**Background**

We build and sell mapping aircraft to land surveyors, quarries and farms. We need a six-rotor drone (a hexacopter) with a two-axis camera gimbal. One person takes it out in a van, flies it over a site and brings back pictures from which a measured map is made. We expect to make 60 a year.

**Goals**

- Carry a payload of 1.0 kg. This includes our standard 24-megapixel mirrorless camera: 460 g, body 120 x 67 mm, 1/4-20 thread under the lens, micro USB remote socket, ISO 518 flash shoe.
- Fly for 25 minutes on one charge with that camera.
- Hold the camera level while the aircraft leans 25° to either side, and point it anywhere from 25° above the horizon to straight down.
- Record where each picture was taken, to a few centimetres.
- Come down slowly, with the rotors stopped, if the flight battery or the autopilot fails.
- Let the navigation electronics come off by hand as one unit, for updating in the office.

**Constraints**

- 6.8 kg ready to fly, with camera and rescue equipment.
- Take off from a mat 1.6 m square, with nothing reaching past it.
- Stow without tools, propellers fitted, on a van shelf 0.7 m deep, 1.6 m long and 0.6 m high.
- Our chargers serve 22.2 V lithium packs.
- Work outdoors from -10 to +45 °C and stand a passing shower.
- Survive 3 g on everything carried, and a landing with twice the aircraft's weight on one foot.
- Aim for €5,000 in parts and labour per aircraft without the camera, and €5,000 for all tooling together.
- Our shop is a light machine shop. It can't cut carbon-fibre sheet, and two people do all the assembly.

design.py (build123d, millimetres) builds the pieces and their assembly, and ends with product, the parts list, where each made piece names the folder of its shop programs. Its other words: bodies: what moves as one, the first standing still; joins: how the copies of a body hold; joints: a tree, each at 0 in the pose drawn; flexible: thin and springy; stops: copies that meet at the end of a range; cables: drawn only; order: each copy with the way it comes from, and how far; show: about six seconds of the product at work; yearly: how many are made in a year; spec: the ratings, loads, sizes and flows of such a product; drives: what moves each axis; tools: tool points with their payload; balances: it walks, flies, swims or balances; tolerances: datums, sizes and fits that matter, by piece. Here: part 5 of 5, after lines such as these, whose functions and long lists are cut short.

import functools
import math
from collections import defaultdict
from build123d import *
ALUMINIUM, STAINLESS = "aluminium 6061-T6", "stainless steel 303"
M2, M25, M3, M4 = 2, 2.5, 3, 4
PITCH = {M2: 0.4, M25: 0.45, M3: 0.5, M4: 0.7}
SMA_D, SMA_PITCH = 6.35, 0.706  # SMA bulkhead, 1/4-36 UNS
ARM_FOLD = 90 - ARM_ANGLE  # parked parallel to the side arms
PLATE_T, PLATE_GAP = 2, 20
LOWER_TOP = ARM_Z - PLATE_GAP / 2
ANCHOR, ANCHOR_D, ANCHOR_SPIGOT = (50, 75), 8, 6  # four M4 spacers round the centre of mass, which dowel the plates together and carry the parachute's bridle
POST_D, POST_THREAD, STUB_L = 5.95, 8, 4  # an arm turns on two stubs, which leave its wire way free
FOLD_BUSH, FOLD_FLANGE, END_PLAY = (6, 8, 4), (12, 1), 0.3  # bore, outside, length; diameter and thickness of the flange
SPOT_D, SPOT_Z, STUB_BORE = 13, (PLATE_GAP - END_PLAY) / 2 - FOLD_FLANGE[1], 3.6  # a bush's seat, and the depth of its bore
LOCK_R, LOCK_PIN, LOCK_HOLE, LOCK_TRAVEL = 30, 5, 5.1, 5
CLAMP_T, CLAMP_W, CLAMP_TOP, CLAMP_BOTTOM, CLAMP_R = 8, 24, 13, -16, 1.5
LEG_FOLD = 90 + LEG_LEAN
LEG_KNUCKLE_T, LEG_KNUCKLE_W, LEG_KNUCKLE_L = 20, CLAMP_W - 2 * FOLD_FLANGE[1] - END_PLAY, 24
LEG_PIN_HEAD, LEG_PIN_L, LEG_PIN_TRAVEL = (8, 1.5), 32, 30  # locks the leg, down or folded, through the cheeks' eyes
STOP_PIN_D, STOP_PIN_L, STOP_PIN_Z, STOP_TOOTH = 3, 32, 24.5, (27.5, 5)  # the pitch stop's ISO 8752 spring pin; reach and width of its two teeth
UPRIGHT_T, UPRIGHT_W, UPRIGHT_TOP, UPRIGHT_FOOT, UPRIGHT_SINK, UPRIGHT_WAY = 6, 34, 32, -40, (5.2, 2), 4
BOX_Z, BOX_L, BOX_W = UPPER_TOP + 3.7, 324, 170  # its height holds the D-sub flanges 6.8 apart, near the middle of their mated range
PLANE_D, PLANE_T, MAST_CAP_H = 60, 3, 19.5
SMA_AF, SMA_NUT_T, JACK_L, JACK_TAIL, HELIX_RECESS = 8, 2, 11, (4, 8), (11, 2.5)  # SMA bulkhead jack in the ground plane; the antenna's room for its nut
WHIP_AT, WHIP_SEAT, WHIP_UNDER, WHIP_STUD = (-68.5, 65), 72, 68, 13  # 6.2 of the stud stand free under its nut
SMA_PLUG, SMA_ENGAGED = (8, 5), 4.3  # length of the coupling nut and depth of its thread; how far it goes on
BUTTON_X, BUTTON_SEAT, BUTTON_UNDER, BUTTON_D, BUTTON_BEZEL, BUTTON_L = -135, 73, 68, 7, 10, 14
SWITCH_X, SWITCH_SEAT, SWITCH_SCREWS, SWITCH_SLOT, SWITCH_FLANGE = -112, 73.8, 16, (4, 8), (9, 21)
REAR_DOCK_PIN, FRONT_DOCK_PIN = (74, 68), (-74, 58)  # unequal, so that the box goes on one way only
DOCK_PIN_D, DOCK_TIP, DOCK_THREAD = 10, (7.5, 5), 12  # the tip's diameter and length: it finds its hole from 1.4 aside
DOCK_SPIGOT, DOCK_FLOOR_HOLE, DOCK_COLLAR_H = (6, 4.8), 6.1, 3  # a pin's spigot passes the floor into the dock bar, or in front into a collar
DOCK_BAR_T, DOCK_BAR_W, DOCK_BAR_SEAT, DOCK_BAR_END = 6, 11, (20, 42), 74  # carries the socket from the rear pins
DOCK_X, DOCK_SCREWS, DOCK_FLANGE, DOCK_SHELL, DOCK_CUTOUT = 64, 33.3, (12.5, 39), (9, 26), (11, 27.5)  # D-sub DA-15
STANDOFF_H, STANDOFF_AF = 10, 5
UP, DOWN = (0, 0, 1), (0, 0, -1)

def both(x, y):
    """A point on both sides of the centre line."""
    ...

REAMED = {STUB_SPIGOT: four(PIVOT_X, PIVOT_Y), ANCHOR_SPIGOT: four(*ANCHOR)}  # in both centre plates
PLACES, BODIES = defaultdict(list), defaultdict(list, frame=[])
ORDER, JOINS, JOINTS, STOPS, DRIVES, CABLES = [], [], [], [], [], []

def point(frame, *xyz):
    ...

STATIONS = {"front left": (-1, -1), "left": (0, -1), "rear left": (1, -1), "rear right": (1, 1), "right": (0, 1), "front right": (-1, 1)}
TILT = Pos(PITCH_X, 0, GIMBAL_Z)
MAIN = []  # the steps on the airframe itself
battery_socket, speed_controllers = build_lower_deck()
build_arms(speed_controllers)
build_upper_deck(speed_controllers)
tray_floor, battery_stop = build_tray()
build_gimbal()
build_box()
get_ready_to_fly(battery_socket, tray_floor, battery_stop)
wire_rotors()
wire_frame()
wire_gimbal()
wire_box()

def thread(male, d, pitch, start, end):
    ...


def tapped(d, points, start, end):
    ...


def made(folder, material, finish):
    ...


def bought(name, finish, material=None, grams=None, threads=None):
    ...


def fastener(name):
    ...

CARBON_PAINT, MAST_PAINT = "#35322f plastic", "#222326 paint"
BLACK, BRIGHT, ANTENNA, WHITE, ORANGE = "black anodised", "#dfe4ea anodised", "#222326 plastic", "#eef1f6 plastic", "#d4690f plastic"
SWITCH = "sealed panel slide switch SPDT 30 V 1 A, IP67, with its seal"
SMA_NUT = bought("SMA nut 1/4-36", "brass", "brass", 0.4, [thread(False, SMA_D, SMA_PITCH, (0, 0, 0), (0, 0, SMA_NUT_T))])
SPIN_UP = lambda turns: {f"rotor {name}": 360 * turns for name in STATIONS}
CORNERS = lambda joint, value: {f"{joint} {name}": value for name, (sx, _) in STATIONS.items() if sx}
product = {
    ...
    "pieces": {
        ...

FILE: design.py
        "Insert M4": bought("INSERT M4x6", "brass"),
        "Lead bush": made("lead_bush", "silicone", "#eef1f6 rubber"),
        "Dock pin": made("dock_pin", ALUMINIUM, BLACK),
        "Dock bar": made("dock_bar", ALUMINIUM, BLACK),
        "Dock collar": bought("aluminium round spacer M6 x 3, plain, outside 10", "aluminium", "aluminium", 0.4),
        "Dock socket": bought("D-sub socket DA-15 for blind mating, 15 pins, 5 A", "zinc steel", "steel and PBT", 8),
        "Standoff": bought("hexagon standoff M2.5 x 10, female-female, 5 across flats, aluminium", "aluminium", "aluminium", 0.45, tapped(M25, [(0, 0)], 0, STANDOFF_H)),
        "Interface board": made("interface_board", "FR4", "green plastic"),
        "RTK receiver": bought("dual-band L1/L2 RTK GNSS receiver board 5 V 2 W", "#1f5a34 plastic", "FR4", 30),
        "Logger": bought("single-board logging computer with SD card 5 V 1.5 W", "#1f5a34 plastic", "FR4", 24),
        "Box foot": bought("self-adhesive rubber foot 12 x 4.5, 50 Shore A", "black rubber", "polyurethane rubber", 0.5),
        "Gel pad": bought("self-adhesive silicone gel block 8 x 8 x 6, modulus 40 kPa", "grey rubber", "silicone gel", 0.4),
        "Autopilot": bought("autopilot flight controller with IMU and barometer 5 V 1.5 W", "black plastic", "circuit board in a case", 38),
        "Telemetry radio": bought("telemetry radio modem 868 MHz 5 V 1 W", "#2c4a8c plastic", "circuit board in a sleeve", 15),
        "Control receiver": bought("control receiver 2.4 GHz 5 V 0.5 W", "black plastic", "circuit board in a case", 13),
        "Antenna mast": made("antenna_mast", "PA12", MAST_PAINT),
        "Mast gasket": made("mast_gasket", "rubber EPDM", "black rubber"),
        "Ground plane": made("ground_plane", ALUMINIUM, "#b4561a paint"),
        "Antenna jack": bought("SMA bulkhead jack with RG178 pigtail and MMCX plug", "brass", "brass", 4, [thread(True, SMA_D, SMA_PITCH, (0, 0, 0), (0, 0, JACK_L))]),
        "Jack nut": SMA_NUT,
        "Mast cap": made("mast_cap", "PA12", MAST_PAINT),
        "RTK antenna": bought("helical L1/L2 GNSS antenna, SMA", ANTENNA, "PC", 24, [thread(False, SMA_D, SMA_PITCH, (0, 0, HELIX_RECESS[1]), (0, 0, JACK_L - PLANE_T + 1))]),
        "Telemetry whip": bought("whip antenna 868 MHz with SMA bulkhead, thread 13 long", "black plastic", "TPU and brass", 18, [thread(True, SMA_D, SMA_PITCH, (0, 0, 0), (0, 0, -WHIP_STUD))]),
        "Whip nut": SMA_NUT,
        "Coax plug": bought("SMA plug on an RG178 lead to the radio", "brass", "brass", 3, [thread(False, SMA_D, SMA_PITCH, (0, 0, 0), (0, 0, -SMA_PLUG[1]))]),
        "Whip seal": bought("rubber sealing washer 6.35 x 12 x 1", "black rubber", "rubber EPDM", 0.1),
        "Navigation antenna": bought("GNSS puck antenna with compass 5 V", ANTENNA, "ASA", 32),
        "Arming button": bought("sealed latching push switch M7, 24 V 0.5 A, IP67", "black plastic", "brass and PA6", 3, [thread(True, BUTTON_D, 0.75, (0, 0, 0), (0, 0, -8))]),
        "Button nut": bought("panel nut M7x0.75", "zinc steel", "brass", 0.8, [thread(False, BUTTON_D, 0.75, (0, 0, 0), (0, 0, 2))]),
        "Button seal": bought("rubber sealing washer 7 x 10 x 1", "black rubber", "rubber EPDM", 0.1),
        "Power switch": bought(SWITCH, "light grey plastic", "steel and PA6", 2, tapped(M2, both(0, SWITCH_SCREWS / 2), 0, -2)),
        "Switch seal": bought(SWITCH, "black rubber", "silicone", 0.2),
        "Status lamp": bought("LED 5", "#e6ec9a plastic"),
        "Thumb screw": bought("knurled thumb screw M4 x 10, with collar, aluminium head 16 x 9.5 on a stainless stud, nylon patch", BLACK, "stainless steel and aluminium", 3.8, [thread(True, M4, PITCH[M4], (0, 0, 0), (0, 0, -10))]),
        "Screw M2.5x6, thread lock": fastener("ISO7380 M2.5x6"),
        "Screw M2.5x8, thread lock": fastener("ISO7380 M2.5x8"),
        "Screw M2.5x10, thread lock": fastener("ISO7380 M2.5x10"),
        "Screw M3x5, thread lock": fastener("ISO7380 M3x5"),
        "Screw M3x6, thread lock": fastener("ISO7380 M3x6"),
        "Screw M3x8, thread lock": fastener("ISO7380 M3x8"),
        "Screw M3x12, thread lock": fastener("ISO7380 M3x12"),
        "Rail bolt M3x10": fastener("ISO7380 M3x10"),
        "Socket screw M3x5, nylon patch": fastener("ISO7380 M3x5"),
        "Washer M3": fastener("ISO7089 M3"),
        "Dock screw M2x8": fastener("ISO7045 M2x8"),
        "Lock nut M2": fastener("ISO10511 M2"),
        "Pinch screw M2.5x16, thread lock": fastener("ISO4762 M2.5x16"),
        "Lock nut M3": fastener("ISO10511 M3"),
        "Cover screw M2x4, thread lock": fastener("ISO7045 M2x4"),
        "Switch screw M2x6, nylon patch": fastener("ISO7045 M2x6"),
        "Box screw M2.5x6, nylon patch": fastener("ISO7380 M2.5x6"),
        "Panel screw M3x6, nylon patch": fastener("ISO7380 M3x6"),
        "Screw M4x10, nylon patch": fastener("ISO7380 M4x10"),
        "Spring washer M4": fastener("DIN137 M4"),
        "Tapping screw": fastener("TAPPING 2.9x9.5"),
        "Mast screw": fastener("TAPPING 2.9x16"),
    },
    "bodies": dict(BODIES),
    "joins": JOINS,
    "joints": sorted(JOINTS, key=lambda joint: (joint["on"] != "frame", joint["name"])),
    "stops": STOPS,
    "drives": DRIVES,
    "tools": [{"on": "Camera-1", "at": point(TILT, 0, 0, 0), "payload_kg": 1.0}],  # the rated payload includes the camera that is drawn
    "balances": True,
    # Battery rail, 22.2 V, 38 A in hover and 150 A at most (six motors at 550 W): QS8 and 8 AWG to the power board's shunt, then XT30 plugs and
    #   16 AWG pairs to six 40 A speed controllers, each with three 16 AWG phases on bullet plugs and one signal lead from the dock plug.
    # Gimbal rail, 12 V 2 A, fused on the power board: to the gimbal controller, whose leads reach the roll motor and its encoder
    #   and, through the hollow shafts, the pitch motor and its encoder, the inertial sensor, the camera's remote socket and its flash shoe.
    # Rescue rail, 5 V 1 A, fused on the power board: it only charges the cell of the parachute's trigger. The trigger fires the release
    #   from that cell, on the autopilot's command or by its own sensors, and then holds the shared RELEASE line low until it is reset.
    # Avionics rail, 5 V 2 A, from the interface board, which the dock connector feeds through a fuse and the power switch:
    #   autopilot (with receiver, radio and puck), logger (with RTK receiver) and status lamp.
    # A serial lead takes the radio's corrections from the autopilot to the RTK receiver, and its fix back. The flash contact comes
    #   back through the dock to the event inputs of RTK receiver and logger, which stamp each exposure.
    # The six rotor signals pass a gate on the interface board, which is open only while the arming button is latched in and RELEASE is high.
    #   Shut, or without its supply, it holds them low and all six controllers stop, whatever the autopilot sends.
    # Only the battery plug cuts the battery rail. It has no fuse, which would stop all rotors in flight; the battery's protection guards it.
    # The small plugs of the signal leads in the box, in the gimbal and on the boards are left out, and a loom is drawn as one or two leads
    "cables": CABLES,
    "order": ORDER + MAIN,
    "show": [
        {"move": SPIN_UP(4) | {"gimbal pitch": 90}, "seconds": 1.4, "steady": True},
        {"move": SPIN_UP(6.5) | {"gimbal roll": 25}, "seconds": 0.8, "steady": True},
        {"move": SPIN_UP(10) | {"gimbal roll": -25, "gimbal pitch": 45}, "seconds": 1.2, "steady": True},
        {"move": SPIN_UP(12.25) | {"gimbal roll": 0, "gimbal pitch": 0}, "seconds": 1, "steady": True},
        {"move": CORNERS("lock", LOCK_TRAVEL) | CORNERS("pin", LEG_PIN_TRAVEL), "seconds": 0.2},
        {"move": CORNERS("arm", ARM_FOLD) | CORNERS("leg", LEG_FOLD), "seconds": 0.8},
        {"move": CORNERS("lock", 0) | CORNERS("pin", 0), "seconds": 0.2},
        {"move": CORNERS("lock", LOCK_TRAVEL) | CORNERS("pin", LEG_PIN_TRAVEL), "seconds": 0.2},
        {"move": CORNERS("arm", 0) | CORNERS("leg", 0), "seconds": 0.8},
        {"move": CORNERS("lock", 0) | CORNERS("pin", 0), "seconds": 0.2},
    ],
    "tolerances": {
        "Arm knuckle": {"general": "ISO 2768-mK", "datums": [[SPOT_D / 2 - 1, 0, -SPOT_Z], [0, 0, 1 - SPOT_Z]],
                        "features": [*[{"at": [FOLD_BUSH[1] / 2, 0, side * (SPOT_Z - 1)], "size": "H7"} for side in (1, -1)], {"at": [SPOT_D / 2 - 1, 0, SPOT_Z], "place": 0.05}]},
        "Leg knuckle": {"general": "ISO 2768-mK", "datums": [[0, LEG_KNUCKLE_W / 2, -10], [0, 0, 0]],
                        "features": [{"at": [FOLD_BUSH[1] / 2, 0, 0], "size": "H7"}, {"at": [0, -LEG_KNUCKLE_W / 2, -10], "place": 0.05}]},
        "Leg post": {"general": "ISO 2768-mK", "datums": [[POST_D / 2 - 1, 0, 0]], "features": [{"at": [POST_D / 2 - 1, 0, CLAMP_W], "place": 0.05}]},
        "Anchor spacer": {"general": "ISO 2768-mK", "datums": [[ANCHOR_D / 2 - 0.5, 0, 0]], "features": [{"at": [ANCHOR_D / 2 - 0.5, 0, PLATE_GAP], "place": 0.05}]},
        "Dock pin": {"general": "ISO 2768-mK", "datums": [[DOCK_PIN_D / 2 - 1, 0, BOX_Z - LOWER_TOP]], "features": [{"at": [DOCK_TIP[0] / 2 - 0.5, 0, 0], "place": 0.05}]},
        "Dock bar": {"general": "ISO 2768-mK", "datums": [[DOCK_X, DOCK_BAR_SEAT[1] / 2, 0], [*REAR_DOCK_PIN, 1]],
                     "features": [{"at": [x + DOCK_SPIGOT[0] / 2, y, 1], "size": "H7"} for x, y in both(*REAR_DOCK_PIN)]},
        **{plate: {"general": "ISO 2768-mK", "datums": [[0, 60, 0], [*ANCHOR, 1], [-ANCHOR[0], -ANCHOR[1], 1]],
                   "features": [{"at": [x + d / 2, y, 1], "size": "H7", "position": 0.1} for d, points in REAMED.items() for x, y in points]} for plate in ("Lower plate", "Upper plate")},
        "Cradle upright": {"general": "ISO 2768-mK", "datums": [[-12, UPRIGHT_T, 0]], "features": [{"at": [0, UPRIGHT_T / 2, STOP_PIN_Z], "size": "H7"}]},
    },
    "spec": {
        "grams": 6800,
        "volts": 22.2, "watts": 850, "run_hours": 25 / 60, "use": "outdoor", "celsius": [-10, 45],
        "loads": [{"on": f"Motor base-{k + 1}", "newtons": 23, "way": UP} for k in range(len(STATIONS))],  # full thrust
    },
}
